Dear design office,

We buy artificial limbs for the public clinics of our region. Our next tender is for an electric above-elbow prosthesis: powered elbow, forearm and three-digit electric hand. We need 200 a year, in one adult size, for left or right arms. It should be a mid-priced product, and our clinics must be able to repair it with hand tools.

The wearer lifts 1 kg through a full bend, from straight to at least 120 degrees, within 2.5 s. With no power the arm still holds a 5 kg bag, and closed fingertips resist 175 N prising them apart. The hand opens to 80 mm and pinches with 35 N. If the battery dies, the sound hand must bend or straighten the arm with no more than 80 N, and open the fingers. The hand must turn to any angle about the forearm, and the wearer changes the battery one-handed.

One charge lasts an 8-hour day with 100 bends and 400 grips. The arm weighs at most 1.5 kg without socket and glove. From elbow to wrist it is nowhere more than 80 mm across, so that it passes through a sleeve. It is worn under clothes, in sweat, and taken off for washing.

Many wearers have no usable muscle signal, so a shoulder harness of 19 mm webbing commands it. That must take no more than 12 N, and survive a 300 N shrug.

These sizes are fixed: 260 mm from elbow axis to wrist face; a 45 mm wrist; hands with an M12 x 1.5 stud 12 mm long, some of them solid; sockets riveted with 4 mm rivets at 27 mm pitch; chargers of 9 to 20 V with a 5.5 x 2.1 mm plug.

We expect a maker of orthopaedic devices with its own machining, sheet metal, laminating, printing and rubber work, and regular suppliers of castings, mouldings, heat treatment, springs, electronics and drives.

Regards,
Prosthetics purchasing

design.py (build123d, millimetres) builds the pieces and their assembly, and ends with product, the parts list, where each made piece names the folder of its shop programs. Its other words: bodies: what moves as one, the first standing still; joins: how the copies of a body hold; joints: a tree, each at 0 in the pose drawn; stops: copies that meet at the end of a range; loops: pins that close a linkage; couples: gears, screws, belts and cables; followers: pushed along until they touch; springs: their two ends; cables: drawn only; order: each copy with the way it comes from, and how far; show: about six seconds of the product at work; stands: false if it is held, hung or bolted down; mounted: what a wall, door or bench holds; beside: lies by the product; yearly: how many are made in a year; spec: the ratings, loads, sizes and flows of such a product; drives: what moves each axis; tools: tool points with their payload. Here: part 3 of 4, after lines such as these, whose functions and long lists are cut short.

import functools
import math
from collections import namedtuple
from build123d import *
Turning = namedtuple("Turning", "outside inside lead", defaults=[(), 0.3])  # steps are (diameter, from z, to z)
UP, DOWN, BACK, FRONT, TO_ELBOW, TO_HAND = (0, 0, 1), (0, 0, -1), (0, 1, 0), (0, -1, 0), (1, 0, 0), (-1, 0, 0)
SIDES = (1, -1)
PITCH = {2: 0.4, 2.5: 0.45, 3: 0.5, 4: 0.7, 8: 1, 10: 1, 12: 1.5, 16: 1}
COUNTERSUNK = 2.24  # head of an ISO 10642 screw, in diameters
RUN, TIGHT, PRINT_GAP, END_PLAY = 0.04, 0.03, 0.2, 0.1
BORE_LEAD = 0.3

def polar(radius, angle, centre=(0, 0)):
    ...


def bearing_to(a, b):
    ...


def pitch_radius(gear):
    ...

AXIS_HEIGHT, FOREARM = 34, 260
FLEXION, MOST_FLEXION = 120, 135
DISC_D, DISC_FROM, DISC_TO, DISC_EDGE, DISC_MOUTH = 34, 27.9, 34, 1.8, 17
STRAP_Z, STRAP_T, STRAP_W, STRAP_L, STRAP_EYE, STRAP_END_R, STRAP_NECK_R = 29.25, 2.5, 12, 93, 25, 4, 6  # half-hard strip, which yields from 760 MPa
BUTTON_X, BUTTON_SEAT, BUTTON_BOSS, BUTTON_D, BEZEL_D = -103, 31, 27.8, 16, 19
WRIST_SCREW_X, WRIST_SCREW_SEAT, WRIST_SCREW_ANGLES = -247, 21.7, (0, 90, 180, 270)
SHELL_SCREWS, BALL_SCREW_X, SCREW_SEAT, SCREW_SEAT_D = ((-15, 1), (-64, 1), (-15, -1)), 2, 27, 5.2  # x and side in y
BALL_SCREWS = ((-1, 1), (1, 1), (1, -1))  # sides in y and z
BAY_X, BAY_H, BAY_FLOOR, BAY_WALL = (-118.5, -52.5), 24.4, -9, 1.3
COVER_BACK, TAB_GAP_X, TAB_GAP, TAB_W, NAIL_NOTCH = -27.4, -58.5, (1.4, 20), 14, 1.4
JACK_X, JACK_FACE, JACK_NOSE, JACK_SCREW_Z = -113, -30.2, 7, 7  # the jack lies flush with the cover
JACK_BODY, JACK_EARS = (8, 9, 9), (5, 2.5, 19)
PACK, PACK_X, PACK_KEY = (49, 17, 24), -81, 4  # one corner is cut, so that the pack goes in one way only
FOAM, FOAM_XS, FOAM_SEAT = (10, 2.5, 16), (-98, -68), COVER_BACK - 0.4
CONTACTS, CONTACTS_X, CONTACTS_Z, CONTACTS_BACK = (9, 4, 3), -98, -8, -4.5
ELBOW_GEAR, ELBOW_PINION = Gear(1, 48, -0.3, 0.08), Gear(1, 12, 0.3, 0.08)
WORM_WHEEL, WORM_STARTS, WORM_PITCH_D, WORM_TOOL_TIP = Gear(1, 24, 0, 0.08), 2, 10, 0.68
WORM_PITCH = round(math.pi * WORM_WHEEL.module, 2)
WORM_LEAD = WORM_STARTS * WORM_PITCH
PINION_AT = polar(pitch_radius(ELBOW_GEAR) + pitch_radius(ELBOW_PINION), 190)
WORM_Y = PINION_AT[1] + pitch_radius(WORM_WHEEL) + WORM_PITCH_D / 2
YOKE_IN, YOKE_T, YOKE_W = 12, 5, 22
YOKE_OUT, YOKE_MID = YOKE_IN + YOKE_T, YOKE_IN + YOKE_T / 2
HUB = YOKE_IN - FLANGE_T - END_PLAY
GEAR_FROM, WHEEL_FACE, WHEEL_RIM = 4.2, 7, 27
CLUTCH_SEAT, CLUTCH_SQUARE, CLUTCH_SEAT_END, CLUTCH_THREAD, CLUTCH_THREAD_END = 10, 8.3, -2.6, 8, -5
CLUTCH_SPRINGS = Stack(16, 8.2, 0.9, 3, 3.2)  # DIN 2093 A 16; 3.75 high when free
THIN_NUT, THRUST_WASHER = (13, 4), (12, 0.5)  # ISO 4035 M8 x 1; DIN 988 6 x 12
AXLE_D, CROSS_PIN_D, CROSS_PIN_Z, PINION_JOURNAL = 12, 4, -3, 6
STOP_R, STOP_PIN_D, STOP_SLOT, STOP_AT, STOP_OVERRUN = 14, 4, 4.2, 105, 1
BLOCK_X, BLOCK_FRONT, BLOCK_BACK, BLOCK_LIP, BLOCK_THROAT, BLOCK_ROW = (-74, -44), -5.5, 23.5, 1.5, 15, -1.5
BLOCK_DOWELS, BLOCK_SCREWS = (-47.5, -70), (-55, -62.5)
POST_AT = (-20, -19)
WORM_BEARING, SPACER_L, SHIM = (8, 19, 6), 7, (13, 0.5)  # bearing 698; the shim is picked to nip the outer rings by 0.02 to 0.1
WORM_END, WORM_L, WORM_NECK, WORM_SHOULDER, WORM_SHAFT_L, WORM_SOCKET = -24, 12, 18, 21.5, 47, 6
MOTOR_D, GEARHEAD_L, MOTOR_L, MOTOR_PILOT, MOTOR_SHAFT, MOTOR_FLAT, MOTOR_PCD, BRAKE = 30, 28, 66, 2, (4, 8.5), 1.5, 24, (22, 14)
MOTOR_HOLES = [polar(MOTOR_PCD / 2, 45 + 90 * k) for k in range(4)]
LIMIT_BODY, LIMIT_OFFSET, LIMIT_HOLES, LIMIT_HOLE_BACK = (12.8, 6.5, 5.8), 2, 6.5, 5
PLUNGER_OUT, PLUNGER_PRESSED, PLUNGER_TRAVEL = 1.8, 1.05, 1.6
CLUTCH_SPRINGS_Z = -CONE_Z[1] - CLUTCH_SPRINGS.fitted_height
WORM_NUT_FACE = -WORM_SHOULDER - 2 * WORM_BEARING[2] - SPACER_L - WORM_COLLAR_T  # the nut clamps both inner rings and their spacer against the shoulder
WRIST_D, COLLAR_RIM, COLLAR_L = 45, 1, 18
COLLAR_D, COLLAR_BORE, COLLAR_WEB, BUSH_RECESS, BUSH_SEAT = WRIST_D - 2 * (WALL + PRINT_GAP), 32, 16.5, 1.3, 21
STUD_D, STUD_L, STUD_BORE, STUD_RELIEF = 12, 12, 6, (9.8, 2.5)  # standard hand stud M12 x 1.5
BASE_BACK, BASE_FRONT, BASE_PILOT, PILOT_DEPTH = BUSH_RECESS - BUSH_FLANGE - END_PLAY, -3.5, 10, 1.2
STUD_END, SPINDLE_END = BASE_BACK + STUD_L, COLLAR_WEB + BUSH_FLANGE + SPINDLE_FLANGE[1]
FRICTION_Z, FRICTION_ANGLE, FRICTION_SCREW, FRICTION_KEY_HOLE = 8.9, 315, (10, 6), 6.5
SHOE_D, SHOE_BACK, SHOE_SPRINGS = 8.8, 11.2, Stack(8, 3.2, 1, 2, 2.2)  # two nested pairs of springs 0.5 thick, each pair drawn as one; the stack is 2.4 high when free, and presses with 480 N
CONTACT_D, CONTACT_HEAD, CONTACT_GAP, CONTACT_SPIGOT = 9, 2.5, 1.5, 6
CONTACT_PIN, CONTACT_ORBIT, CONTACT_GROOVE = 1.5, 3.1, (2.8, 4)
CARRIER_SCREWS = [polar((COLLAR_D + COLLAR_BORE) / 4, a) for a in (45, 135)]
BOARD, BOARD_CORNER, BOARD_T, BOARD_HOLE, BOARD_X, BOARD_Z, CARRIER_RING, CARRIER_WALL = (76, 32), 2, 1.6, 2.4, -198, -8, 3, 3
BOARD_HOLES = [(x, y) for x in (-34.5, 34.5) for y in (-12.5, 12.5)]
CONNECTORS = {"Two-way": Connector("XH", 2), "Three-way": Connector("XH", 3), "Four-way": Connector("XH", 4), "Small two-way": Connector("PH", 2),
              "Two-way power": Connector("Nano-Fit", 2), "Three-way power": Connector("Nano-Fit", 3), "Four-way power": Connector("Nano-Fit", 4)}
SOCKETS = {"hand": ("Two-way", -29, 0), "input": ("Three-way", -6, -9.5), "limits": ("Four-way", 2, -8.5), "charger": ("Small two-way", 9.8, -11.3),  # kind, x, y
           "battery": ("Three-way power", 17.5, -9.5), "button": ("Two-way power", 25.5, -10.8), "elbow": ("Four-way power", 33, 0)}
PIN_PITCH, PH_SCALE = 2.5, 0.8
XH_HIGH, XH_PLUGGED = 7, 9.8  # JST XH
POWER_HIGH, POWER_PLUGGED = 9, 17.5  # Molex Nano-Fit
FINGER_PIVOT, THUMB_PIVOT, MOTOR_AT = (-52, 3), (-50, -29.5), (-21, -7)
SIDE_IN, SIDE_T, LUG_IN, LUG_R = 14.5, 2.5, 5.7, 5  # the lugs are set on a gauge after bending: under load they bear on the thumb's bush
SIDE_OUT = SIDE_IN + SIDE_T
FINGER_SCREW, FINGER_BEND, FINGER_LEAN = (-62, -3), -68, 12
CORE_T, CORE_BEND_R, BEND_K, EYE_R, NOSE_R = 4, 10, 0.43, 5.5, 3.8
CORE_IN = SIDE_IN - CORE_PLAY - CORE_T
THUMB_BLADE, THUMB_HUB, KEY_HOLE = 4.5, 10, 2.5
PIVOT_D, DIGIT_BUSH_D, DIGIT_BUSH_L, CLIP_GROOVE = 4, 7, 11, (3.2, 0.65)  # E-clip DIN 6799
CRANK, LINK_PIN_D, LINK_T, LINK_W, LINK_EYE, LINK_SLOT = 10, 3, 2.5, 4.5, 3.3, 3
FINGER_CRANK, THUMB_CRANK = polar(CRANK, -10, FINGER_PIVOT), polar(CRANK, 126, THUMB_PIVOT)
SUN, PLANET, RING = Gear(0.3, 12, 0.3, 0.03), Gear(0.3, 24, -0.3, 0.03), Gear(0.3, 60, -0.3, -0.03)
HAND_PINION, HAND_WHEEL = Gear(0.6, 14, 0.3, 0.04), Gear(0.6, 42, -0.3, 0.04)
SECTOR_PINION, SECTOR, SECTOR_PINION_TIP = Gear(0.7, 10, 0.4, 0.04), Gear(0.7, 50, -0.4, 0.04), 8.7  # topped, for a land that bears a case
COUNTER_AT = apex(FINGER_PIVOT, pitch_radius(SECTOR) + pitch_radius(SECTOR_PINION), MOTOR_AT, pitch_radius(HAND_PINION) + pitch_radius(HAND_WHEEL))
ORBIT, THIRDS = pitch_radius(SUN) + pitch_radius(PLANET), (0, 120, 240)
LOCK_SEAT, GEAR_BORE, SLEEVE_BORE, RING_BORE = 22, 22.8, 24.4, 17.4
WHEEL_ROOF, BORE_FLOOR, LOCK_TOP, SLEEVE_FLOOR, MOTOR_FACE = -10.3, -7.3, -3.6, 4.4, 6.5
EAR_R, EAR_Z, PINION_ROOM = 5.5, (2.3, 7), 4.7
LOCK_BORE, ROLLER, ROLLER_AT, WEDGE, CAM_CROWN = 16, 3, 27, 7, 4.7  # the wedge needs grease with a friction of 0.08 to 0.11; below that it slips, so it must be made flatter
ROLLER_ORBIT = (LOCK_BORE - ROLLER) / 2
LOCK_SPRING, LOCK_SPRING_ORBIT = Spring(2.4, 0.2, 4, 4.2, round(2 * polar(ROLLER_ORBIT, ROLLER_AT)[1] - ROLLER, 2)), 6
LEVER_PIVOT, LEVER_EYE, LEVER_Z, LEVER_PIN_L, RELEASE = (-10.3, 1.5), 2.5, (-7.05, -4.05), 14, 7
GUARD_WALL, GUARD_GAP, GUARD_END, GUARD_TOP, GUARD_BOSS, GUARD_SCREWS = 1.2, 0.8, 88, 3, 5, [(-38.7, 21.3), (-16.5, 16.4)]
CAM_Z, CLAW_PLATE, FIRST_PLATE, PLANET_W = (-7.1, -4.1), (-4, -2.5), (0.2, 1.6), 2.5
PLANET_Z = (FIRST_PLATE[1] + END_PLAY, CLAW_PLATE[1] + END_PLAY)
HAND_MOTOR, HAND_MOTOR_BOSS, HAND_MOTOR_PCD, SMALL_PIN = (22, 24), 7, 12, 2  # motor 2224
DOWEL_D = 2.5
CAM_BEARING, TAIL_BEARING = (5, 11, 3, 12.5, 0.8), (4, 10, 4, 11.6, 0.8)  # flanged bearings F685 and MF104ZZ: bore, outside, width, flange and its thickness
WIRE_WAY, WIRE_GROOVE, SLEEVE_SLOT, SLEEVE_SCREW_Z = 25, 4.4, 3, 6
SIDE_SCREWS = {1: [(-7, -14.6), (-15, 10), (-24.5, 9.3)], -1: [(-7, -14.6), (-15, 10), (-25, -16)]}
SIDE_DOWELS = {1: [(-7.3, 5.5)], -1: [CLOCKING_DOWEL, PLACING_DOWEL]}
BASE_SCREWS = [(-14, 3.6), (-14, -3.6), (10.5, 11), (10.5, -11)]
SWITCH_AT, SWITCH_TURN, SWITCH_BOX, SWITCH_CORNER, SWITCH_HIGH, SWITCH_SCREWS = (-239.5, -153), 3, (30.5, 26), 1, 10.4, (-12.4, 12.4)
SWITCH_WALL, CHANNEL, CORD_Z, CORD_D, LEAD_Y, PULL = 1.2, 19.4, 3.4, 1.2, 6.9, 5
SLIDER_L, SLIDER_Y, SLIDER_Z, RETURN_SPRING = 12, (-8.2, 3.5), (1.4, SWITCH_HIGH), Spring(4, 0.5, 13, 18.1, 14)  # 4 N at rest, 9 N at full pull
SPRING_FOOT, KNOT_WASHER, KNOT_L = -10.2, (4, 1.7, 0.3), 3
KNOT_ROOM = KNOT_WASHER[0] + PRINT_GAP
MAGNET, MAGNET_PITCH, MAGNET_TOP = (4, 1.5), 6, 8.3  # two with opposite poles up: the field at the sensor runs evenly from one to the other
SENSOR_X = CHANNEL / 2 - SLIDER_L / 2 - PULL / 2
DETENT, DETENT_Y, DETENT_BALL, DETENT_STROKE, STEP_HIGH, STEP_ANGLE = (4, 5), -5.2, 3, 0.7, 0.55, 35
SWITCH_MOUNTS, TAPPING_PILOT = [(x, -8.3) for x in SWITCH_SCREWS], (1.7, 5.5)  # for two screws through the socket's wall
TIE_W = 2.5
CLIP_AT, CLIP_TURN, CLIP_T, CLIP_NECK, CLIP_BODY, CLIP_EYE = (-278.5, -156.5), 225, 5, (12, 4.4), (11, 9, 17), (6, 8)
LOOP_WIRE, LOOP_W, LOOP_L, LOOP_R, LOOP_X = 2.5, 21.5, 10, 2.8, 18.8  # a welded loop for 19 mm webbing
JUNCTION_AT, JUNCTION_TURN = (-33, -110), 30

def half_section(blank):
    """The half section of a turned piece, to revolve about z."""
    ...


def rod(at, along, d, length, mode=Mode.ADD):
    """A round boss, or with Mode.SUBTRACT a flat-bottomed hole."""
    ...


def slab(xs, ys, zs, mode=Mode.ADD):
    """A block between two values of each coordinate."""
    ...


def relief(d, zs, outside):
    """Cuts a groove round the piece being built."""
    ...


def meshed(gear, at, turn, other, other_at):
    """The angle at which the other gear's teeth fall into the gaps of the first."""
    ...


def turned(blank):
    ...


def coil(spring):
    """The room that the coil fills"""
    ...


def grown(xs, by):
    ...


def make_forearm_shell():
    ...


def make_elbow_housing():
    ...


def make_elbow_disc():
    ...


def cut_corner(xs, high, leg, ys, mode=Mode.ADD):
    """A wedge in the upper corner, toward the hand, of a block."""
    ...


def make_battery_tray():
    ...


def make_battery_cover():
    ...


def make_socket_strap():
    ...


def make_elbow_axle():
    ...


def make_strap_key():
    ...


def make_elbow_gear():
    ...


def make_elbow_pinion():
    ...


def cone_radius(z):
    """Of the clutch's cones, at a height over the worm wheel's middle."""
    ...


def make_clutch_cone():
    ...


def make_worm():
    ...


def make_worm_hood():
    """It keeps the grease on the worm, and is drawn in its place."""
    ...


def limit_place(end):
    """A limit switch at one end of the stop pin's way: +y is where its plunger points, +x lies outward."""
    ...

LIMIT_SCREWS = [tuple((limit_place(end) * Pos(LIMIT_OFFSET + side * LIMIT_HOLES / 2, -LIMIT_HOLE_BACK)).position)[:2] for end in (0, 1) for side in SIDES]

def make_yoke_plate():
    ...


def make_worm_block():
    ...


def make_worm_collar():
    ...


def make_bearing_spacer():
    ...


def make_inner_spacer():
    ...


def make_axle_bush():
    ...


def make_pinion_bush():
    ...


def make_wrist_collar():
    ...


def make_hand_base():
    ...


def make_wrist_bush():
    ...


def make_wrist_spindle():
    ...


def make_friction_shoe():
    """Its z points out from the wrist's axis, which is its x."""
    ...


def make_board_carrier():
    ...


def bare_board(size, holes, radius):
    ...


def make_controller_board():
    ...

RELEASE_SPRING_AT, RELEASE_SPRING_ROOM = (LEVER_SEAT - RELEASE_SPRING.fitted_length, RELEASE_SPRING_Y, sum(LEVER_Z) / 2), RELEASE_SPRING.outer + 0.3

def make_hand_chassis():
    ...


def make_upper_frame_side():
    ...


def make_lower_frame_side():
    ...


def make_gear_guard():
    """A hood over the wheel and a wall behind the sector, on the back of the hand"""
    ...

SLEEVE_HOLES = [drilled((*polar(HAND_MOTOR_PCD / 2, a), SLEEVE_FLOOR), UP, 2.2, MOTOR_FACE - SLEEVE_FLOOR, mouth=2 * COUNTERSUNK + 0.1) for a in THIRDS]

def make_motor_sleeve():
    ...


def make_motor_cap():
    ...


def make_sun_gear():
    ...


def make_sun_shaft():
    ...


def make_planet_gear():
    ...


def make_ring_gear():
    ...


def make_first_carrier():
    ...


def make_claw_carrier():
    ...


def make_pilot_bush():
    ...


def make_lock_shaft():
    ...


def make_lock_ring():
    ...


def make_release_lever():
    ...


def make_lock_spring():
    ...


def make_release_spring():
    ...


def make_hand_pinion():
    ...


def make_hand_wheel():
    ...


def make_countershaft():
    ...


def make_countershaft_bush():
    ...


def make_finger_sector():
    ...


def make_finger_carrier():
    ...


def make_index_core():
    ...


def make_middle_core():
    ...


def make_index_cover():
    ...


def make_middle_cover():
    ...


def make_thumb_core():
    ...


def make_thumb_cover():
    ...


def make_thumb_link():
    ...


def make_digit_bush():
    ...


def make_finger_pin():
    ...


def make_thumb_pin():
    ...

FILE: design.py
# ================================================================ Pull switch; the cord leaves toward -x
def make_switch_case():
    long, wide = SWITCH_BOX
    rest, lane, inside = CHANNEL / 2 - SLIDER_L, grown(SLIDER_Y, PRINT_GAP), (SWITCH_WALL, SWITCH_HIGH)
    foot = SENSOR_X - DETENT_BALL / 2 * math.tan(math.radians(STEP_ANGLE / 2))
    with BuildPart() as case:
        with BuildSketch():
            RectangleRounded(long, wide, SWITCH_CORNER)
        extrude(amount=SWITCH_HIGH)
        slab(grown((0, 0), long / 2 - SWITCH_WALL), (lane[1] + SWITCH_WALL, wide / 2 - SWITCH_WALL), inside, Mode.SUBTRACT)
        slab((rest - PULL, CHANNEL / 2), lane, inside, Mode.SUBTRACT)
        slab((SPRING_FOOT, rest), grown((0, 0), RETURN_SPRING.outer / 2 + PRINT_GAP), inside, Mode.SUBTRACT)
        with BuildSketch(Plane.XZ.offset(-DETENT_Y)):  # the ramp for the ball
            top = SWITCH_WALL + STEP_HIGH
            Polygon((foot, SWITCH_WALL), (foot - STEP_HIGH / math.tan(math.radians(STEP_ANGLE)), top), (rest - PULL, top), (rest - PULL, SWITCH_WALL), align=None)
        extrude(amount=DETENT_BALL / 2, both=True)
        rod((0, 0, CORD_Z), TO_HAND, CORD_D + 0.6, long, Mode.SUBTRACT)
        rod((0, LEAD_Y, CORD_Z), TO_ELBOW, 2.8, long, Mode.SUBTRACT)
        for x in SWITCH_SCREWS:
            rod((x, 0, SWITCH_HIGH), DOWN, *TAPPING_PILOT, Mode.SUBTRACT)
        for at in SWITCH_MOUNTS:
            rod((*at, 0), UP, *TAPPING_PILOT, Mode.SUBTRACT)
    return case.part


def make_switch_board():
    return bare_board(SWITCH_BOX, [(x, 0) for x in SWITCH_SCREWS], SWITCH_CORNER)


MAGNET_XS = [(SLIDER_L + side * MAGNET_PITCH) / 2 for side in SIDES]
SPRING_SEAT, KNOT_X, DETENT_FACE = SPRING_FOOT + RETURN_SPRING.fitted_length - CHANNEL / 2 + SLIDER_L, SLIDER_L - KNOT_L, SWITCH_WALL + DETENT_STROKE


def make_switch_slider():
    low, high = SLIDER_Z
    with BuildPart() as slider:
        slab((0, SLIDER_L), SLIDER_Y, SLIDER_Z)
        slab((0, SLIDER_L), (-2.4, 2.4), (MAGNET_TOP, high), Mode.SUBTRACT)  # the sensor passes here
        for x in MAGNET_XS:
            rod((x, 0, MAGNET_TOP), DOWN, MAGNET[0] + 0.1, MAGNET[1], Mode.SUBTRACT)
        rod((0, 0, CORD_Z), TO_ELBOW, RETURN_SPRING.outer + 2 * PRINT_GAP, SPRING_SEAT, Mode.SUBTRACT)
        slab((0, SPRING_SEAT), (-1.5, 1.5), (low, CORD_Z), Mode.SUBTRACT)
        rod((0, 0, CORD_Z), TO_ELBOW, CORD_D + 0.4, SLIDER_L, Mode.SUBTRACT)
        rod((KNOT_X, 0, CORD_Z), TO_ELBOW, KNOT_ROOM, KNOT_L, Mode.SUBTRACT)  # for the cord's knot
        slab((KNOT_X, SLIDER_L), (-1.5, 1.5), (low, CORD_Z), Mode.SUBTRACT)
        slab((0, SLIDER_L), grown((DETENT_Y, DETENT_Y), DETENT[0] / 2 + PRINT_GAP), (low, DETENT_FACE + PRINT_GAP), Mode.SUBTRACT)  # the ramp passes here
        rod((SLIDER_L / 2, DETENT_Y, DETENT_FACE), UP, DETENT[0] + 0.1, DETENT[1], Mode.SUBTRACT)
    return slider.part


def make_return_spring():
    return coil(RETURN_SPRING)


LOOP_ROOM = LOOP_WIRE + 2 * PRINT_GAP
CLIP_KNOT_X = LOOP_X - LOOP_ROOM / 2 - KNOT_L


def make_harness_clip():
    """It hooks over the loop from above; knot and loop are then potted in it with epoxy."""
    (neck, neck_d), (long, narrow, wide), (eye_l, eye_high) = CLIP_NECK, CLIP_BODY, CLIP_EYE
    eye, end, axis = neck + long - eye_l, neck + long, CLIP_T / 2
    with BuildPart() as clip:
        with BuildSketch():
            Polygon((neck, -narrow / 2), (eye, -wide / 2), (end, -wide / 2), (end, wide / 2), (eye, wide / 2), (neck, narrow / 2), align=None)
        extrude(amount=eye_high)
        with BuildSketch(Plane.XZ):
            Polygon((neck, CLIP_T), (eye, eye_high), (neck, eye_high), align=None)
        extrude(amount=wide, both=True, mode=Mode.SUBTRACT)
        chamfer(clip.edges(), 0.4)
        with Locations(Plane((0, 0, axis), z_dir=TO_ELBOW)):
            Cone(neck_d / 2 - 0.5, neck_d / 2, neck + 1, align=(Align.CENTER, Align.CENTER, Align.MIN))
        rod((0, 0, axis), TO_ELBOW, CORD_D + 0.4, LOOP_X, Mode.SUBTRACT)
        with BuildSketch(Plane.YZ.offset(CLIP_KNOT_X)):  # for the cord's knot
            SlotCenterPoint((0, 0), (0, axis), KNOT_ROOM)
        extrude(amount=LOOP_X - CLIP_KNOT_X, mode=Mode.SUBTRACT)
        with BuildSketch(Plane.XZ):  # for the loop
            SlotCenterPoint((LOOP_X, 0), (LOOP_X, axis), LOOP_ROOM)
        extrude(amount=wide, both=True, mode=Mode.SUBTRACT)
    return clip.part


# ================================================================ Bought parts
HEADS = {("ISO7380", 2.5): (4.7, 1.4), ("ISO7380", 3): (5.7, 1.65), ("ISO4762", 2): (3.8, 2), ("ISO4762", 3): (5.5, 3), ("TAPPING", 2.2): (4.2, 1.8)}
KEYS = {2: 1.3, 2.5: 1.5, 3: 2}


@functools.cache
def screw(kind, d, length):
    r, lead = d / 2, d / 10
    shank = [(0, -length), (r - lead, -length), (r, lead - length)] if kind != "TAPPING" else [(0, -length), (0.2, -length), (r, 0.8 * d - length)]
    if kind == "ISO10642":
        top, head = 0, [(r, r - COUNTERSUNK * r), (COUNTERSUNK * r, 0)]
    elif kind == "ISO4026":
        top, head = 0, [(r, 0)]
    else:
        wide, top = HEADS[kind, d]
        crown = [(wide / 2, 0.9 * top), (0.45 * wide, top)] if kind == "ISO4762" else [(wide / 2, 0.2 * top), (0.43 * wide, 0.6 * top), (0.26 * wide, top)]
        head = [(r, 0), (wide / 2, 0), *crown]
    with BuildPart() as piece:
        with BuildSketch(Plane.XZ):
            Polygon(*shank, *head, (0, top), align=None)
        revolve(axis=Axis.Z)
        with BuildSketch(Plane.XY.offset(top)):
            if kind == "TAPPING":
                Rectangle(2, 0.5)
                Rectangle(0.5, 2)
            else:
                RegularPolygon((d / 2 if kind == "ISO4026" else KEYS[d]) / 2, 6, major_radius=False)
        extrude(amount=-0.35 * d, mode=Mode.SUBTRACT)
    return piece.part


@functools.cache
def dowel(d, length):
    return turned(Turning([(d, 0, length)], lead=d / 10))


def ring(outside, inside, length):
    return turned(Turning([(outside, 0, length)], [(inside, 0, length)], 0))


def nut(across, d, high):
    with BuildPart() as piece:
        with BuildSketch():
            RegularPolygon(across / 2, 6, major_radius=False)
            Circle(d / 2, mode=Mode.SUBTRACT)
        extrude(amount=high)
    return piece.part


def e_clip(groove_d, outside, thick):
    with BuildPart() as clip:
        with BuildSketch():
            Circle(outside / 2)
            Circle(groove_d / 2, mode=Mode.SUBTRACT)
            Rectangle(outside, 0.85 * groove_d, align=(Align.MIN, Align.CENTER), mode=Mode.SUBTRACT)
        extrude(amount=thick)
    return clip.part


def outer_ring(bearing):
    """Of a flanged bearing; the flange bears on z = 0."""
    bore_d, outside, wide, flange, flange_t = bearing
    return turned(Turning([(outside, flange_t - wide, 0), (flange, 0, flange_t)], [(bore_d + 2, flange_t - wide, flange_t)], 0.1))


def inner_ring(bearing):
    bore_d, _, wide, _, flange_t = bearing
    return turned(Turning([(bore_d + 1.9, flange_t - wide, flange_t)], [(bore_d, flange_t - wide, flange_t)], 0))


def wheel_gap(z):
    """A gap of the worm wheel at a height: what the worm's thread sweeps as the two roll on each other."""
    pitch, module = pitch_radius(WORM_WHEEL), WORM_WHEEL.module
    centres, crest = pitch + WORM_PITCH_D / 2, math.sqrt((WORM_PITCH_D / 2 + 1.25 * module) ** 2 - z**2)

    def flank(radius, side):
        angles = []
        for k in range(41):
            reach = centres - radius + (crest - centres + radius) * k / 40
            thick = (WORM_PITCH + WORM_WHEEL.backlash) / 4 - (math.hypot(reach, z) - WORM_PITCH_D / 2) * math.tan(math.radians(20))
            along, across = side * thick + WORM_LEAD / math.tau * math.atan2(z, reach), math.sqrt(max(radius**2 - (centres - reach) ** 2, 0))
            angles += [side * (math.asin(x / radius) - (x - along) / pitch) for x in (across, -across)]
        return Vector(*polar(radius, side * math.degrees(max(angles))), z)

    root, rim = centres - crest, WHEEL_RIM / 2 + 0.1
    left, right = ([flank(root + (rim - root) * f, side) for f in (0, 0.1, 0.3, 0.5, 0.75, 1)] for side in SIDES)
    return Wire([Edge.make_spline(left, parameters=[0, 1, 3, 5, 7.5, 10]), Edge.make_line(left[-1], right[-1]),
                 Edge.make_spline(right[::-1], parameters=[0, 2.5, 5, 7, 9, 10]), Edge.make_line(right[0], left[0])])


def worm_wheel():
    """A stock wheel, throated and hobbed for the worm, so that they touch along a line; its maker bores it for the clutch's two cones."""
    half, throat = WHEEL_FACE / 2, WORM_PITCH_D / 2 - WORM_WHEEL.module
    section = [(cone_radius(0), 0), (cone_radius(half), half), (WHEEL_RIM / 2 - BORE_LEAD, half), (WHEEL_RIM / 2, half - BORE_LEAD)]
    gap = Solid.make_loft([wheel_gap((half + 0.1) * k / 3) for k in range(-3, 4)])
    with BuildPart() as wheel:
        with BuildSketch(Plane.XZ):
            Polygon(*((r, -z) for r, z in section), *section[:0:-1], align=None)
            with Locations((pitch_radius(WORM_WHEEL) + WORM_PITCH_D / 2, 0)):
                Circle(throat, mode=Mode.SUBTRACT)
        revolve(axis=Axis.Z)
        with PolarLocations(0, WORM_WHEEL.teeth, 180 / WORM_WHEEL.teeth):
            add(gap, mode=Mode.SUBTRACT)
    return wheel.part


def gearmotor():
    """Brake, motor and gearhead. Its face is z = 0 and its shaft points to +z."""
    steps = [(BRAKE[0], -MOTOR_L - BRAKE[1], -MOTOR_L), (MOTOR_D - 2, -MOTOR_L, -GEARHEAD_L), (MOTOR_D, -GEARHEAD_L, 0), (WORM_BEARING[1] - RUN, 0, MOTOR_PILOT)]
    with BuildPart() as case:
        revolve(half_section(Turning(steps, lead=0.5)), Axis.Z)
        rod((0, 0, MOTOR_PILOT), DOWN, MOTOR_SHAFT[0] + RUN, 12, Mode.SUBTRACT)
        for at in MOTOR_HOLES:
            rod((*at, 0), DOWN, 3, 6, Mode.SUBTRACT)
    return case.part


def gearmotor_output():
    d, long = MOTOR_SHAFT
    with BuildPart() as shaft:
        revolve(half_section(Turning([(d - 0.01, MOTOR_PILOT - 11.9, long)])), Axis.Z)
        slab((MOTOR_FLAT, d), (-d, d), (MOTOR_PILOT + 0.5, long), Mode.SUBTRACT)
    return shaft.part

def hand_motor():
    d, long = HAND_MOTOR
    with BuildPart() as case:
        revolve(half_section(Turning([(HAND_MOTOR_BOSS - 0.02, MOTOR_FACE - 1, MOTOR_FACE), (d, MOTOR_FACE, MOTOR_FACE + long)])), Axis.Z)
        rod((0, 0, MOTOR_FACE - 1), UP, SMALL_PIN + RUN, long - 1, Mode.SUBTRACT)
        for a in THIRDS:
            rod((*polar(HAND_MOTOR_PCD / 2, a), MOTOR_FACE), UP, 2, 3.7, Mode.SUBTRACT)
        for side in SIDES:
            slab((d / 2 - 3, d / 2 + 1), (side * 0.3, side * 1.2), (MOTOR_FACE + long, MOTOR_FACE + long + 0.4))
    return case.part


def hand_rotor():
    return turned(Turning([(SMALL_PIN, PLANET_Z[0], MOTOR_FACE + HAND_MOTOR[1] - 2.1)], lead=0.2))


def limit_switch():
    long, high, thick = LIMIT_BODY
    with BuildPart() as case:
        slab((LIMIT_OFFSET - long / 2, LIMIT_OFFSET + long / 2), (-high, 0), (-thick / 2, thick / 2))
        for x in (-5, 0, 5):
            slab((LIMIT_OFFSET + x - 0.45, LIMIT_OFFSET + x + 0.45), (-high - 3, -high), (-0.2, 0.2))
        slab((-0.65, 0.65), (-2 - PLUNGER_TRAVEL, 0), (-1.5, 1.5), Mode.SUBTRACT)
        for side in SIDES:
            rod((LIMIT_OFFSET + side * LIMIT_HOLES / 2, -LIMIT_HOLE_BACK, -thick / 2), UP, 2.1, thick, Mode.SUBTRACT)
    return case.part


def limit_plunger():
    with BuildPart() as plunger:
        slab((-0.6, 0.6), (-2, PLUNGER_OUT), (-1.45, 1.45))
    return plunger.part


def power_button():
    with BuildPart() as button:
        with BuildSketch(Plane.XZ):
            with BuildLine():
                Polyline((0, -16), (BUTTON_D / 2, -16), (BUTTON_D / 2, 0), (BEZEL_D / 2, 0), (BEZEL_D / 2, 1.4), (7.4, 3), (6.6, 3), (6.6, 2.2), (6.3, 2.2), (6.3, 3.6))
                RadiusArc((6.3, 3.6), (0, 5.4), -12)
                Line((0, 5.4), (0, -16))
            make_face()
        revolve(axis=Axis.Z)
        for y in (-1, -5):
            slab((-1.4, 1.4), (y - 0.25, y + 0.25), (-20, -16))
    return button.part


def charging_jack():
    """A socket for a plug 5.5 x 2.1 x 9.5 with two tapped ears, which bear on y = 0; the plug enters from -y."""
    nose = COVER_BACK - JACK_FACE
    with BuildPart() as jack:
        for size in (JACK_BODY, JACK_EARS):
            Box(*size, align=(Align.CENTER, Align.MIN, Align.CENTER))
        rod((0, 0, 0), FRONT, JACK_NOSE, nose)
        rod((0, -nose, 0), BACK, 5.7, 9.5, Mode.SUBTRACT)
        rod((0, 1 - nose, 0), BACK, 2, 8.5)
        for up in SIDES:
            rod((0, 0, up * JACK_SCREW_Z), BACK, 2, JACK_EARS[1], Mode.SUBTRACT)
    return jack.part


def battery_pack():
    with BuildPart() as pack:
        Box(*PACK)
        fillet(pack.edges().filter_by(Axis.X), 2)
        cut_corner(grown((0, 0), PACK[0] / 2), PACK[2], PACK_KEY, grown((0, 0), PACK[1] / 2), Mode.SUBTRACT)
    return pack.part


def disc_springs(springs):
    """The stack as it is pressed"""
    outside, inside, thick, count, high = springs
    rise = high / count
    with BuildPart() as stack:
        for k in range(count):
            low, high = (outside / 2, inside / 2)[::1 if k % 2 else -1]
            with BuildSketch(Plane.XZ):
                Polygon((low, k * rise - 0.01 * (k > 0)), (high, (k + 1) * rise - thick), (high, (k + 1) * rise), (low, k * rise + thick), align=None)
            revolve(axis=Axis.Z)
    return stack.part


def wrist_socket():
    """Its head rests on the stud's end; a groove parts pad and ring."""
    face = STUD_END + CONTACT_HEAD
    with BuildPart() as socket:
        revolve(half_section(Turning([(STUD_BORE - 0.1, 0, STUD_END), (CONTACT_D, STUD_END, face)], lead=0.2)), Axis.Z)
        relief(CONTACT_GROOVE[0], (face - 0.3, face), CONTACT_GROOVE[1])
    return socket.part


def wrist_plug():
    """Its shoulder bears on the board carrier; the pins stand as the hand presses them in."""
    tips, wall = STUD_END + CONTACT_HEAD, SPINDLE_END + 0.5
    with BuildPart() as plug:
        revolve(half_section(Turning([(CONTACT_D, tips + CONTACT_GAP, wall), (CONTACT_SPIGOT, wall, wall + CARRIER_WALL)], lead=0.2)), Axis.Z)
        for x in (0, CONTACT_ORBIT):
            rod((x, 0, tips), UP, CONTACT_PIN, CONTACT_GAP)
        fillet(plug.edges().group_by(Axis.Z)[0], CONTACT_PIN / 3)
    return plug.part


def detent_body():
    """A spring plunger; its ball stands out toward -z."""
    with BuildPart() as body:
        rod((0, 0, 0), UP, *DETENT)
        rod((0, 0, 0), UP, DETENT_BALL + 0.06, DETENT[1] - 1, Mode.SUBTRACT)
    return body.part


def foam_pad():
    with BuildPart() as pad:
        Box(*FOAM, align=(Align.CENTER, Align.MIN, Align.CENTER))
    return pad.part


def pack_contacts():
    """Its back is y = 0; the three sprung pins stand as the pack presses them in, by 1 mm."""
    with BuildPart() as contacts:
        Box(*CONTACTS, align=(Align.CENTER, Align.MAX, Align.CENTER))
        for k in (-1, 0, 1):
            rod((k * PIN_PITCH, 0, 0), FRONT, 1.2, CONTACTS_BACK - BAY_FLOOR)
    return contacts.part


def xh_socket(ways):
    """A JST XH header: the plug enters from +z, and the slots in one wall key it."""
    half = (ways - 1) * PIN_PITCH / 2
    with BuildPart() as socket:
        slab((-2.9, 2.9), (-half - 2.45, half + 2.45), (0, XH_HIGH))
        slab((-2.1, 2.1), (-half - 1.65, half + 1.65), (2, XH_HIGH), Mode.SUBTRACT)
        for side in SIDES:
            slab((2, 3), (side * half - 0.6, side * half + 0.6), (3, XH_HIGH), Mode.SUBTRACT)
    return socket.part


def xh_plug(ways):
    half = (ways - 1) * PIN_PITCH / 2
    with BuildPart() as plug:
        slab((-2.12, 2.12), (-half - 1.67, half + 1.67), (2, XH_PLUGGED))
        slab((-2.1, 2.1), (-half - 2.4, half + 2.4), (XH_PLUGGED - 1, XH_PLUGGED))
        for side in SIDES:
            slab((2, 2.8), (side * half - 0.5, side * half + 0.5), (3.5, XH_PLUGGED))
    return plug.part


def power_socket(ways):
    """A Molex Nano-Fit header, with the shroud for the plug's latch toward +x."""
    half = (ways - 1) * PIN_PITCH / 2
    with BuildPart() as socket:
        slab((-1.75, 1.75), (-half - 1.7, half + 1.7), (0, POWER_HIGH))
        slab((1.75, 4.6), (-2.6, 2.6), (0, POWER_HIGH))
        slab((-1.15, 1.15), (-half - 1.1, half + 1.1), (2, POWER_HIGH), Mode.SUBTRACT)
        slab((2, 4.1), (-2.1, 2.1), (2, POWER_HIGH), Mode.SUBTRACT)
    return socket.part


def power_plug(ways):
    half = (ways - 1) * PIN_PITCH / 2
    with BuildPart() as plug:
        slab((-1.17, 1.17), (-half - 1.12, half + 1.12), (2, POWER_HIGH))
        slab((-1.75, 1.75), (-half - 1.7, half + 1.7), (POWER_HIGH, POWER_PLUGGED))
        slab((2.8, 3.8), (-1.6, 1.6), (5, POWER_PLUGGED - 1))
        slab((1.75, 2.8), (-1.6, 1.6), (POWER_HIGH + 1, POWER_HIGH + 2))
    return plug.part


def connector(kind):
    """A socket and its plug."""
    halves = [half(kind.ways) for half in ((power_socket, power_plug) if kind.family == "Nano-Fit" else (xh_socket, xh_plug))]
    return [scale(half, PH_SCALE, about=(0, 0, 0)) for half in halves] if kind.family == "PH" else halves


CLIP_REACH, LEAD_D = 4.5, 2.2


def cable_clip():
    with BuildPart() as clip:
        slab((-2.5, 2.5), (-CLIP_REACH, 2.5), (0, 1.6))
        rod((-2.5, -CLIP_REACH, LEAD_D / 2 + 0.8), TO_ELBOW, LEAD_D + 1.5, 5)
        rod((-2.5, -CLIP_REACH, LEAD_D / 2 + 0.8), TO_ELBOW, LEAD_D, 5, Mode.SUBTRACT)
        rod((0, 0, 0), UP, 2.2, 2, Mode.SUBTRACT)
    return clip.part


def harness_loop():
    with BuildPart() as loop:
        with BuildLine():
            FilletPolyline((0, LOOP_W / 2), (LOOP_L, LOOP_W / 2), (LOOP_L, -LOOP_W / 2), (0, -LOOP_W / 2), radius=LOOP_R, close=True)
        with BuildSketch(Plane.XZ):
            Circle(LOOP_WIRE / 2)
        sweep()
    return loop.part


def cable_tie():
    with BuildPart() as tie:
        rod((0, 0, 0), TO_HAND, LEAD_D + 1.6, TIE_W)
        slab((-TIE_W, 0), (-1.5, 1.5), (LEAD_D / 2, LEAD_D / 2 + 3))
        rod((0, 0, 0), TO_HAND, LEAD_D, TIE_W, Mode.SUBTRACT)
    return tie.part


# ================================================================ Places
def facing(at, way, x_dir=None):
    return Plane(at, x_dir=x_dir, z_dir=way).location


def spot(at, z=0, turn=0):
    return Location((*at, z), turn)


ARM = Pos(0, 0, AXIS_HEIGHT)
UPPER_TURN = 90 - FLEXION
UPPER = ARM * Rot(0, 0, UPPER_TURN)
HAND = ARM * Pos(-FOREARM, 0, 0)
WRIST = HAND * Plane.YZ.location
CONTROLLER = ARM * Pos(BOARD_X, 0, BOARD_Z)
SWITCH = spot(SWITCH_AT, 0, SWITCH_TURN)
CLIP = spot(CLIP_AT, 0, CLIP_TURN)
JUNCTION = spot(JUNCTION_AT, 2.9, JUNCTION_TURN) * facing((0, 0, 0), TO_HAND, UP)
FLIP = {1: Location(), -1: Rot(0, 180, 0)}

PINION_TURN = meshed(ELBOW_GEAR, (0, 0), UPPER_TURN, ELBOW_PINION, PINION_AT)
WORM_TOOTH_X = PINION_AT[0] + pitch_radius(WORM_WHEEL) * math.radians(math.remainder(90 - PINION_TURN, 360 / WORM_WHEEL.teeth))
WORM_TURN = 180 - 360 * (WORM_TOOTH_X - WORM_END) / WORM_LEAD
COUNTER_TURN = meshed(SECTOR, FINGER_PIVOT, 0, SECTOR_PINION, COUNTER_AT)
LOCK_TURN = meshed(HAND_WHEEL, COUNTER_AT, COUNTER_TURN, HAND_PINION, MOTOR_AT)
BEARING_XS = [BLOCK_X[1] - BLOCK_LIP - WORM_BEARING[2] - k * (WORM_BEARING[2] + SPACER_L) for k in (0, 1)]


def on_worm(x, turn=0):
    return ARM * Pos(x, WORM_Y, 0) * Plane.YZ.location * Rot(0, 0, turn)


def on_motor(z=0, turn=0):
    return HAND * spot(MOTOR_AT, z, turn)


def carrier_turn(stage):
    """The first carrier turns with the second sun."""
    return LOCK_TURN if stage else sun_turn(1)


def planet_at(stage, k):
    return polar(ORBIT, carrier_turn(stage) + THIRDS[k], MOTOR_AT)


def planet_turn(stage, k):
    return (carrier_turn(stage) + THIRDS[k]) * (1 - RING.teeth / PLANET.teeth)


def sun_turn(stage):
    return meshed(PLANET, planet_at(stage, 0), planet_turn(stage, 0), SUN, MOTOR_AT)


PLANETS = [(stage, k) for stage in (0, 1) for k in range(3)]
CAM_BEARING_Z, ROLLER_Z = BORE_FLOOR - CAM_BEARING[4], sum(CAM_Z) / 2
LOCK_SPRINGS = [on_motor(ROLLER_Z, LOCK_TURN + a) * facing((LOCK_SPRING_ORBIT, -LOCK_SPRING.fitted_length / 2, 0), BACK) for a in THIRDS]
FRICTION = WRIST * facing((0, 0, FRICTION_Z), (*polar(1, FRICTION_ANGLE), 0), UP)
PINION_SHAFT = ARM * spot(PINION_AT, 0, PINION_TURN)
SOCKET_PLACES = {kind: CONTROLLER * Pos(x, y, BOARD_T) for kind, x, y in SOCKETS.values()}
DIGIT_BUSHES = [*(spot(FINGER_PIVOT, up * (SIDE_IN - END_PLAY - DIGIT_BUSH_L)) * FLIP[up] for up in SIDES), spot(THUMB_PIVOT, -DIGIT_BUSH_L / 2)]
CABLE_CLIP = ARM * spot(LIMIT_SCREWS[3], YOKE_OUT)
SLIDER_AT = SWITCH * Pos(CHANNEL / 2 - SLIDER_L, 0, 0)
DETENT_AT = SLIDER_AT * Pos(SLIDER_L / 2, DETENT_Y, 0)

if __name__ == "__main__":
    strap, disc, plate = make_socket_strap(), make_elbow_disc(), make_yoke_plate()
    axle_bush, pinion_bush, spacer = make_axle_bush(), make_pinion_bush(), make_bearing_spacer()
    cone, thin_nut, knot_washer = make_clutch_cone(), nut(THIN_NUT[0], CLUTCH_THREAD, THIN_NUT[1]), ring(*KNOT_WASHER)
    wrist_bush, planet = make_wrist_bush(), make_planet_gear()
    counter_bush, digit_bush = make_countershaft_bush(), make_digit_bush()
    worm_outer, worm_inner = ring(WORM_BEARING[1], 11.6, WORM_BEARING[2]), ring(11.5, WORM_BEARING[0], WORM_BEARING[2])
    limit, plunger, clip, roller = limit_switch(), limit_plunger(), e_clip(CLIP_GROOVE[0], 7, 0.6), dowel(ROLLER, ROLLER)
    sockets, plugs = (dict(zip(CONNECTORS, halves)) for halves in zip(*map(connector, CONNECTORS.values())))
    pad, strap_key, lock_spring, magnet = foam_pad(), make_strap_key(), make_lock_spring(), turned(Turning([(MAGNET[0], 0, MAGNET[1])], lead=0.15))
    assembly = Compound(children=[
        UPPER * make_elbow_axle(),  # Elbow axle-1
        UPPER * make_elbow_gear(),  # Elbow gear-1
        UPPER * facing((-8, 0, CROSS_PIN_Z), TO_ELBOW) * dowel(CROSS_PIN_D, 16),  # Cross pin-1
        UPPER * spot(polar(STOP_R, STOP_AT), -16) * dowel(STOP_PIN_D, 32),  # Stop pin-1
        *[UPPER * FLIP[up] * Pos(0, 0, STRAP_Z) * strap for up in SIDES],  # Socket strap
        *[UPPER * FLIP[up] * strap_key for up in SIDES],  # Strap key
        *[UPPER * FLIP[up] * disc for up in SIDES],  # Elbow disc
        *[UPPER * FLIP[up] * Pos(0, 0, DISC_TO) * screw("ISO10642", 3, 16) for up in SIDES],  # Disc screw
        ARM * make_forearm_shell(),  # Forearm shell-1
        ARM * make_elbow_housing(),  # Elbow housing-1
        *[ARM * facing((x, side * SCREW_SEAT, up * YOKE_MID), (0, side, 0)) * screw("ISO7380", 2.5, 10) for x, side in SHELL_SCREWS for up in SIDES],  # Shell screw
        *[ARM * facing((BALL_SCREW_X, side * SCREW_SEAT, up * YOKE_MID), (0, side, 0)) * screw("ISO7380", 2.5, 10) for side, up in BALL_SCREWS],  # Housing screw
        *[ARM * Pos(0, 0, z) * plate for z in (YOKE_IN, -YOKE_OUT)],  # Yoke plate
        *[ARM * FLIP[-up] * Pos(0, 0, -YOKE_IN) * axle_bush for up in SIDES],  # Axle bush
        *[ARM * spot(PINION_AT, up * YOKE_IN) * FLIP[-up] * pinion_bush for up in SIDES],  # Pinion bush
        ARM * spot(POST_AT, -YOKE_IN) * ring(5, 3, 2 * YOKE_IN),  # Yoke post-1
        *[ARM * spot(at, up * YOKE_OUT) * FLIP[up] * screw("ISO7380", 3, 10) for up in SIDES for at in [POST_AT, *((x, BLOCK_ROW) for x in BLOCK_SCREWS)]],  # Yoke screw
        *[ARM * Pos(x, BLOCK_ROW, -16) * dowel(3, 32) for x in BLOCK_DOWELS],  # Yoke dowel
        PINION_SHAFT * make_elbow_pinion(),  # Elbow pinion-1
        PINION_SHAFT * worm_wheel(),  # Worm wheel-1
        *[PINION_SHAFT * FLIP[up] * cone for up in SIDES],  # Clutch cone
        PINION_SHAFT * Pos(0, 0, CLUTCH_SPRINGS_Z) * disc_springs(CLUTCH_SPRINGS),  # Clutch springs-1
        PINION_SHAFT * Pos(0, 0, CLUTCH_SPRINGS_Z - THIN_NUT[1]) * thin_nut,  # Clutch nut-1
        PINION_SHAFT * Pos(0, 0, -HUB) * ring(THRUST_WASHER[0], PINION_JOURNAL, THRUST_WASHER[1]),  # Thrust washer-1
        ARM * make_worm_block(),  # Worm block-1
        on_worm(WORM_END, WORM_TURN) * make_worm(),  # Worm-1
        ARM * make_worm_hood(),  # Worm hood-1
        on_worm(WORM_END + WORM_NUT_FACE) * make_worm_collar(),  # Worm collar-1
        on_worm(WORM_END + WORM_NUT_FACE - THIN_NUT[1], WORM_TURN) * thin_nut,  # Worm nut-1
        on_worm(BLOCK_X[0] + MOTOR_PILOT) * ring(WORM_BEARING[1] - 0.1, *SHIM),  # Bearing shim-1
        *[on_worm(x) * worm_outer for x in BEARING_XS],  # Worm bearing outer ring
        *[on_worm(x) * worm_inner for x in BEARING_XS],  # Worm bearing inner ring
        *[on_worm(x - SPACER_L) * spacer for x in BEARING_XS],  # Bearing spacer
        on_worm(BEARING_XS[0] - SPACER_L) * make_inner_spacer(),  # Inner spacer-1
        on_worm(BLOCK_X[0]) * gearmotor(),  # Elbow gearmotor-1
        on_worm(BLOCK_X[0], WORM_TURN) * gearmotor_output(),  # Elbow gearmotor output-1
        *[on_worm(BLOCK_X[1]) * spot(at) * screw("ISO4762", 3, 35) for at in MOTOR_HOLES],  # Gearmotor screw
        *[ARM * limit_place(end) * limit for end in (0, 1)],  # Limit switch
        *[ARM * limit_place(end) * plunger for end in (0, 1)],  # Limit plunger
        *[ARM * spot(at, LIMIT_BODY[2] - YOKE_IN) * screw("ISO4762", 2, 10) for at in LIMIT_SCREWS],  # Limit screw
        CABLE_CLIP * cable_clip(),  # Cable clip-1
        ARM * Pos(BUTTON_X, 0, BUTTON_SEAT) * power_button(),  # Power button-1
        ARM * Pos(BUTTON_X, 0, BUTTON_BOSS - 3) * nut(19, BUTTON_D, 3),  # Button nut-1
        ARM * make_battery_tray(),  # Battery tray-1
        ARM * make_battery_cover(),  # Battery cover-1
        ARM * Pos(PACK_X, BAY_FLOOR - PACK[1] / 2, 0) * battery_pack(),  # Battery pack-1
        ARM * Pos(CONTACTS_X, CONTACTS_BACK, CONTACTS_Z) * pack_contacts(),  # Pack contacts-1
        *[ARM * Pos(x, FOAM_SEAT, 0) * pad for x in FOAM_XS],  # Foam pad
        ARM * Pos(JACK_X, COVER_BACK, 0) * charging_jack(),  # Charging jack-1
        *[ARM * facing((JACK_X, JACK_FACE + PRINT_GAP, up * JACK_SCREW_Z), FRONT) * screw("ISO10642", 2, 5) for up in SIDES],  # Jack screw
        WRIST * make_wrist_collar(),  # Wrist collar-1
        *[ARM * facing((WRIST_SCREW_X, *polar(WRIST_SCREW_SEAT, a)), (0, *polar(1, a))) * screw("ISO7380", 2.5, 5) for a in WRIST_SCREW_ANGLES],  # Wrist screw
        *[WRIST * Pos(0, 0, z) * FLIP[up] * wrist_bush for z, up in ((BUSH_RECESS, -1), (COLLAR_WEB, 1))],  # Wrist bush
        FRICTION * make_friction_shoe(),  # Friction shoe-1
        FRICTION * Pos(0, 0, SHOE_BACK) * disc_springs(SHOE_SPRINGS),  # Disc springs-1
        FRICTION * Pos(0, 0, SHOE_BACK + SHOE_SPRINGS.fitted_height + FRICTION_SCREW[1]) * screw("ISO4026", *FRICTION_SCREW),  # Friction screw-1
        WRIST * wrist_plug(),  # Wrist plug-1
        ARM * make_board_carrier(),  # Board carrier-1
        *[WRIST * spot(at, COLLAR_L + CARRIER_RING) * screw("ISO4762", 2, 6) for at in CARRIER_SCREWS],  # Carrier screw
        CABLE_CLIP * Pos(0, 0, 1.6) * screw("ISO4762", 2, 6),  # Clip screw-1
        CONTROLLER * make_controller_board(),  # Controller board-1
        *[CONTROLLER * spot(at, BOARD_T) * screw("TAPPING", 2.2, 6.5) for at in BOARD_HOLES],  # Board screw
        SOCKET_PLACES["Two-way"] * sockets["Two-way"],  # Two-way socket-1
        SOCKET_PLACES["Two-way"] * plugs["Two-way"],  # Two-way plug-1
        SOCKET_PLACES["Three-way"] * sockets["Three-way"],  # Three-way socket-1
        *[at * plugs["Three-way"] for at in (SOCKET_PLACES["Three-way"], JUNCTION)],  # Three-way plug
        SOCKET_PLACES["Four-way"] * sockets["Four-way"],  # Four-way socket-1
        SOCKET_PLACES["Four-way"] * plugs["Four-way"],  # Four-way plug-1
        SOCKET_PLACES["Small two-way"] * sockets["Small two-way"],  # Small two-way socket-1
        SOCKET_PLACES["Small two-way"] * plugs["Small two-way"],  # Small two-way plug-1
        SOCKET_PLACES["Two-way power"] * sockets["Two-way power"],  # Two-way power socket-1
        SOCKET_PLACES["Two-way power"] * plugs["Two-way power"],  # Two-way power plug-1
        SOCKET_PLACES["Three-way power"] * sockets["Three-way power"],  # Three-way power socket-1
        SOCKET_PLACES["Three-way power"] * plugs["Three-way power"],  # Three-way power plug-1
        SOCKET_PLACES["Four-way power"] * sockets["Four-way power"],  # Four-way power socket-1
        SOCKET_PLACES["Four-way power"] * plugs["Four-way power"],  # Four-way power plug-1
        WRIST * make_wrist_spindle(),  # Wrist spindle-1
        WRIST * make_hand_base(),  # Hand base-1
        WRIST * wrist_socket(),  # Wrist socket-1
        *[WRIST * spot(at, BASE_BACK - 0.1) * screw("ISO10642", 3, 8) for at in BASE_SCREWS],  # Base screw
        HAND * make_hand_chassis(),  # Hand chassis-1
        HAND * make_upper_frame_side(),  # Upper frame side-1
        HAND * make_lower_frame_side(),  # Lower frame side-1
        *[HAND * spot(at, up * SIDE_OUT) * FLIP[up] * screw("ISO7380", 2.5, 6) for up in SIDES for at in SIDE_SCREWS[up]],  # Frame screw
        *[HAND * spot(at, up * (SIDE_OUT - 6)) * FLIP[up] * dowel(DOWEL_D, 6) for up in SIDES for at in SIDE_DOWELS[up]],  # Frame dowel
        on_motor(0, WIRE_WAY) * make_motor_sleeve(),  # Motor sleeve-1
        HAND * facing((MOTOR_AT[0] + 1.3, MOTOR_AT[1] + SLEEVE_BORE / 2 + 6 - 0.03, SLEEVE_SCREW_Z), BACK) * screw("ISO4026", 3, 6),  # Sleeve set screw-1
        on_motor(0, WIRE_WAY) * hand_motor(),  # Hand motor-1
        on_motor() * hand_rotor(),  # Hand motor rotor-1
        *[on_motor(0, WIRE_WAY) * facing(hole.at, DOWN) * Pos(0, 0, -0.05) * screw("ISO10642", 2, 5) for hole in SLEEVE_HOLES],  # Motor screw
        on_motor() * make_motor_cap(),  # Motor cap-1
        on_motor(PLANET_Z[0], sun_turn(0)) * make_sun_gear(),  # Sun gear-1
        on_motor(0, sun_turn(1)) * make_sun_shaft(),  # Sun shaft-1
        *[HAND * spot(planet_at(*p), PLANET_Z[p[0]], planet_turn(*p)) * planet for p in PLANETS],  # Planet gear
        on_motor() * make_ring_gear(),  # Ring gear-1
        on_motor(0, carrier_turn(0)) * make_first_carrier(),  # First carrier-1
        *[HAND * spot(planet_at(0, k), FIRST_PLATE[0]) * dowel(DOWEL_D, 4) for k in range(3)],  # First planet pin
        on_motor(0, LOCK_TURN) * make_claw_carrier(),  # Claw carrier-1
        on_motor() * make_pilot_bush(),  # Pilot bush-1
        *[HAND * spot(planet_at(1, k), CLAW_PLATE[0]) * dowel(DOWEL_D, 4) for k in range(3)],  # Second planet pin
        on_motor() * make_lock_ring(),  # Lock ring-1
        on_motor(0, LOCK_TURN) * make_lock_shaft(),  # Lock shaft-1
        *[on_motor(CAM_Z[0], LOCK_TURN) * spot(polar(ROLLER_ORBIT, a + side * ROLLER_AT)) * roller for a in THIRDS for side in SIDES],  # Lock roller
        *[at * lock_spring for at in LOCK_SPRINGS],  # Lock spring
        HAND * make_release_lever(),  # Release lever-1
        HAND * spot(LEVER_PIVOT, -SIDE_IN) * dowel(DOWEL_D, LEVER_PIN_L),  # Release pin-1
        HAND * facing(RELEASE_SPRING_AT, TO_ELBOW) * make_release_spring(),  # Release spring-1
        HAND * make_gear_guard(),  # Gear guard-1
        *[HAND * spot(at, -SIDE_OUT) * FLIP[-1] * screw("TAPPING", 2.2, 6.5) for at in GUARD_SCREWS],  # Guard screw
        on_motor(CAM_BEARING_Z) * outer_ring(CAM_BEARING),  # Lock bearing outer ring-1
        on_motor(CAM_BEARING_Z) * inner_ring(CAM_BEARING),  # Lock bearing inner ring-1
        on_motor(-SIDE_IN) * outer_ring(TAIL_BEARING),  # Tail bearing outer ring-1
        on_motor(-SIDE_IN) * inner_ring(TAIL_BEARING),  # Tail bearing inner ring-1
        on_motor(0, LOCK_TURN) * make_hand_pinion(),  # Hand pinion-1
        HAND * spot(COUNTER_AT, 0, COUNTER_TURN) * make_hand_wheel(),  # Hand wheel-1
        HAND * spot(COUNTER_AT, 0, COUNTER_TURN) * make_countershaft(),  # Countershaft-1
        *[HAND * spot(COUNTER_AT, z) * FLIP[up] * counter_bush for z, up in ((EAR_Z[0], -1), (-SIDE_IN, 1))],  # Countershaft bush
        HAND * make_finger_sector(),  # Finger sector-1
        HAND * make_finger_carrier(),  # Finger carrier-1
        HAND * make_index_core(),  # Index core-1
        HAND * make_index_cover(),  # Index cover-1
        HAND * make_middle_core(),  # Middle core-1
        HAND * make_middle_cover(),  # Middle cover-1
        HAND * spot(FINGER_SCREW, CORE_IN + CORE_T) * screw("ISO7380", 3, 10),  # Index screw-1
        HAND * spot(FINGER_SCREW, -CORE_IN - CORE_T) * FLIP[-1] * screw("ISO7380", 3, 18),  # Middle screw-1
        *[HAND * at * digit_bush for at in DIGIT_BUSHES],  # Digit bush
        HAND * make_thumb_core(),  # Thumb core-1
        HAND * make_thumb_cover(),  # Thumb cover-1
        HAND * spot(FINGER_CRANK, -LINK_T / 2, bearing_to(FINGER_CRANK, THUMB_CRANK)) * make_thumb_link(),  # Thumb link-1
        HAND * spot(FINGER_CRANK, -10) * dowel(LINK_PIN_D, 20),  # Finger link pin-1
        HAND * spot(THUMB_CRANK, -THUMB_HUB / 2) * dowel(LINK_PIN_D, THUMB_HUB),  # Thumb link pin-1
        HAND * spot(FINGER_PIVOT, SIDE_OUT) * make_finger_pin(),  # Finger pin-1
        HAND * spot(THUMB_PIVOT, LUG_IN + SIDE_T) * make_thumb_pin(),  # Thumb pin-1
        *[HAND * spot(at, -z - END_PLAY - 0.6) * clip for at, z in ((FINGER_PIVOT, SIDE_OUT), (THUMB_PIVOT, LUG_IN + SIDE_T))],  # E-clip
        JUNCTION * sockets["Three-way"],  # Lead socket-1
        SWITCH * make_switch_case(),  # Switch case-1
        SWITCH * Pos(0, 0, SWITCH_HIGH + BOARD_T) * Rot(180, 0, 0) * make_switch_board(),  # Switch board-1
        *[SWITCH * Pos(x, 0, SWITCH_HIGH + BOARD_T) * screw("TAPPING", 2.2, 6.5) for x in SWITCH_SCREWS],  # Switch screw
        SWITCH * Pos(SWITCH_BOX[0] / 2 - SWITCH_WALL, LEAD_Y, CORD_Z) * cable_tie(),  # Cable tie-1
        SLIDER_AT * make_switch_slider(),  # Switch slider-1
        *[SLIDER_AT * Pos(x, 0, MAGNET_TOP - MAGNET[1]) * magnet for x in MAGNET_XS],  # Magnet
        DETENT_AT * Pos(0, 0, DETENT_FACE) * detent_body(),  # Detent body-1

        DETENT_AT * Pos(0, 0, SWITCH_WALL + DETENT_BALL / 2) * Sphere(DETENT_BALL / 2),  # Detent ball-1
        SWITCH * facing((SPRING_FOOT, 0, CORD_Z), TO_ELBOW) * make_return_spring(),  # Return spring-1
        CLIP * make_harness_clip(),  # Harness clip-1
        *[at * knot_washer for at in (SLIDER_AT * facing((KNOT_X, 0, CORD_Z), TO_ELBOW), CLIP * facing((CLIP_KNOT_X, 0, CLIP_T / 2), TO_ELBOW))],  # Knot washer
        CLIP * Pos(LOOP_X + PRINT_GAP, 0, CLIP_T / 2) * harness_loop(),  # Harness loop-1
    ])


# ================================================================ The product
def place(frame, *at):
    return [round(v, 3) for v in (frame * Pos(*at)).position]


def way_of(frame, *way):
    return [round(v, 4) for v in (frame * Pos(*way)).position - frame.position]


def copies(name, *numbers):
    return [f"{name}-{n}" for n in numbers or (1,)]


def one(*names):
    return [f"{name}-1" for name in names]


def put(names, way=None, travel=0):
    return {"put": names, **({"from": list(way), "travel": travel} if way else {})}


def group(name, *steps):
    return {"group": name, "steps": list(steps)}


def hinge(name, on, at, axis=UP, **more):
    return {"name": name, "type": "hinge", "on": on, "moves": more.pop("moves", name), "at": at, "axis": list(axis), **more}


def gearing(follows, drive, ratio, follower, driver, **more):
    return {"follows": follows, "drive": drive, "ratio": ratio, "between": [follower, driver], **more}


def spring_between(copy, spring, frame, bodies):
    return {"copy": copy, "from": [bodies[0], place(frame, 0, 0, 0)], "to": [bodies[1], place(frame, 0, 0, spring.fitted_length)]}


def thread(d, start, end, male=False):
    return {"male": male, "d": d, "pitch": PITCH[d], "from": list(start), "to": list(end)}


SKIN, AMBER, BLACK = "#e2b29a paint", "#c98a1b anodised aluminium", "#17171a anodised aluminium"
ALUMINIUM, BRONZE = "aluminium 6061-T6", "phosphor bronze"
STEEL, CASE_STEEL = "alloy steel 42CrMo4", "case-hardening steel 16MnCr5"
MADE = {
    "Forearm shell": ("PA12", SKIN), "Elbow housing": ("PA12", SKIN), "Elbow disc": ("PA12", SKIN),
    "Battery tray": ("PA12", "#cfa08a paint"), "Battery cover": ("PA12", "#d6a78f paint"), "Board carrier": ("PA12", "white plastic"),
    "Socket strap": ("stainless spring steel 301", "stainless steel"), "Elbow axle": (STEEL, "blackened steel"), "Elbow gear": (CASE_STEEL, "steel"),
    "Strap key": (STEEL, "blackened steel"), "Elbow pinion": (CASE_STEEL, "steel"), "Worm": (CASE_STEEL, "steel"), "Worm collar": (STEEL, "steel"), "Worm hood": ("PA12", "white plastic"),
    "Bearing spacer": (ALUMINIUM, "aluminium"), "Inner spacer": (ALUMINIUM, "aluminium"), "Worm block": (ALUMINIUM, "aluminium"), "Yoke plate": (ALUMINIUM, "aluminium"),
    "Axle bush": (BRONZE, "bronze"), "Pinion bush": (BRONZE, "bronze"), "Controller board": ("FR4", "green plastic"),
    "Wrist collar": (ALUMINIUM, "#3a2414 anodised aluminium"), "Wrist bush": ("acetal (POM)", "white plastic"), "Hand base": (ALUMINIUM, AMBER),
    "Wrist spindle": ("stainless steel 303", "stainless steel"), "Friction shoe": ("PA12", "white plastic"), "Hand chassis": (ALUMINIUM, BLACK),
    "Upper frame side": (ALUMINIUM, AMBER), "Lower frame side": (ALUMINIUM, AMBER), "Motor sleeve": (ALUMINIUM, "#c4601a anodised aluminium"),
    "Motor cap": ("acetal (POM)", "#f0ebd0 plastic"), "Sun gear": (STEEL, "steel"), "Planet gear": ("brass C360", "brass"), "Ring gear": (STEEL, "steel"),
    "First carrier": (BRONZE, "bronze"), "Claw carrier": (STEEL, "steel"), "Lock ring": ("bearing steel 100Cr6", "steel"),
    "Lock shaft": (CASE_STEEL, "steel"), "Hand pinion": (CASE_STEEL, "steel"), "Hand wheel": (CASE_STEEL, "steel"), "Countershaft": (CASE_STEEL, "steel"),
    "Lock spring": ("stainless steel 304", "stainless steel"), "Release lever": (CASE_STEEL, "blackened steel"), "Release spring": ("spring steel", "steel"), "Gear guard": ("PA12", "#17171a paint"),
    "Countershaft bush": (BRONZE, "bronze"), "Finger sector": (CASE_STEEL, "blackened steel"), "Finger carrier": (ALUMINIUM, BLACK),
    "Index core": (ALUMINIUM, BLACK), "Middle core": (ALUMINIUM, BLACK), "Thumb core": ("aluminium 7075-T6", BLACK),
    "Index cover": ("silicone", "#bf9a84 rubber"), "Middle cover": ("silicone", "#bf9a84 rubber"), "Thumb cover": ("silicone", "#bf9a84 rubber"),
    "Digit bush": (BRONZE, "bronze"), "Thumb link": (BRONZE, "bronze"),
    "Finger pin": ("stainless steel 303", "stainless steel"), "Thumb pin": ("stainless steel 303", "stainless steel"),
    "Switch case": ("PA12", "#8f8636 paint"), "Switch board": ("FR4", "#9c923c plastic"), "Switch slider": ("PA12", "white plastic"),
    "Return spring": ("stainless steel 304", "stainless steel"), "Harness clip": ("PA12", "#1e221a paint"),
    "Clutch cone": (STEEL, "steel"), "Sun shaft": (STEEL, "steel"), "Pilot bush": (BRONZE, "bronze"),
}
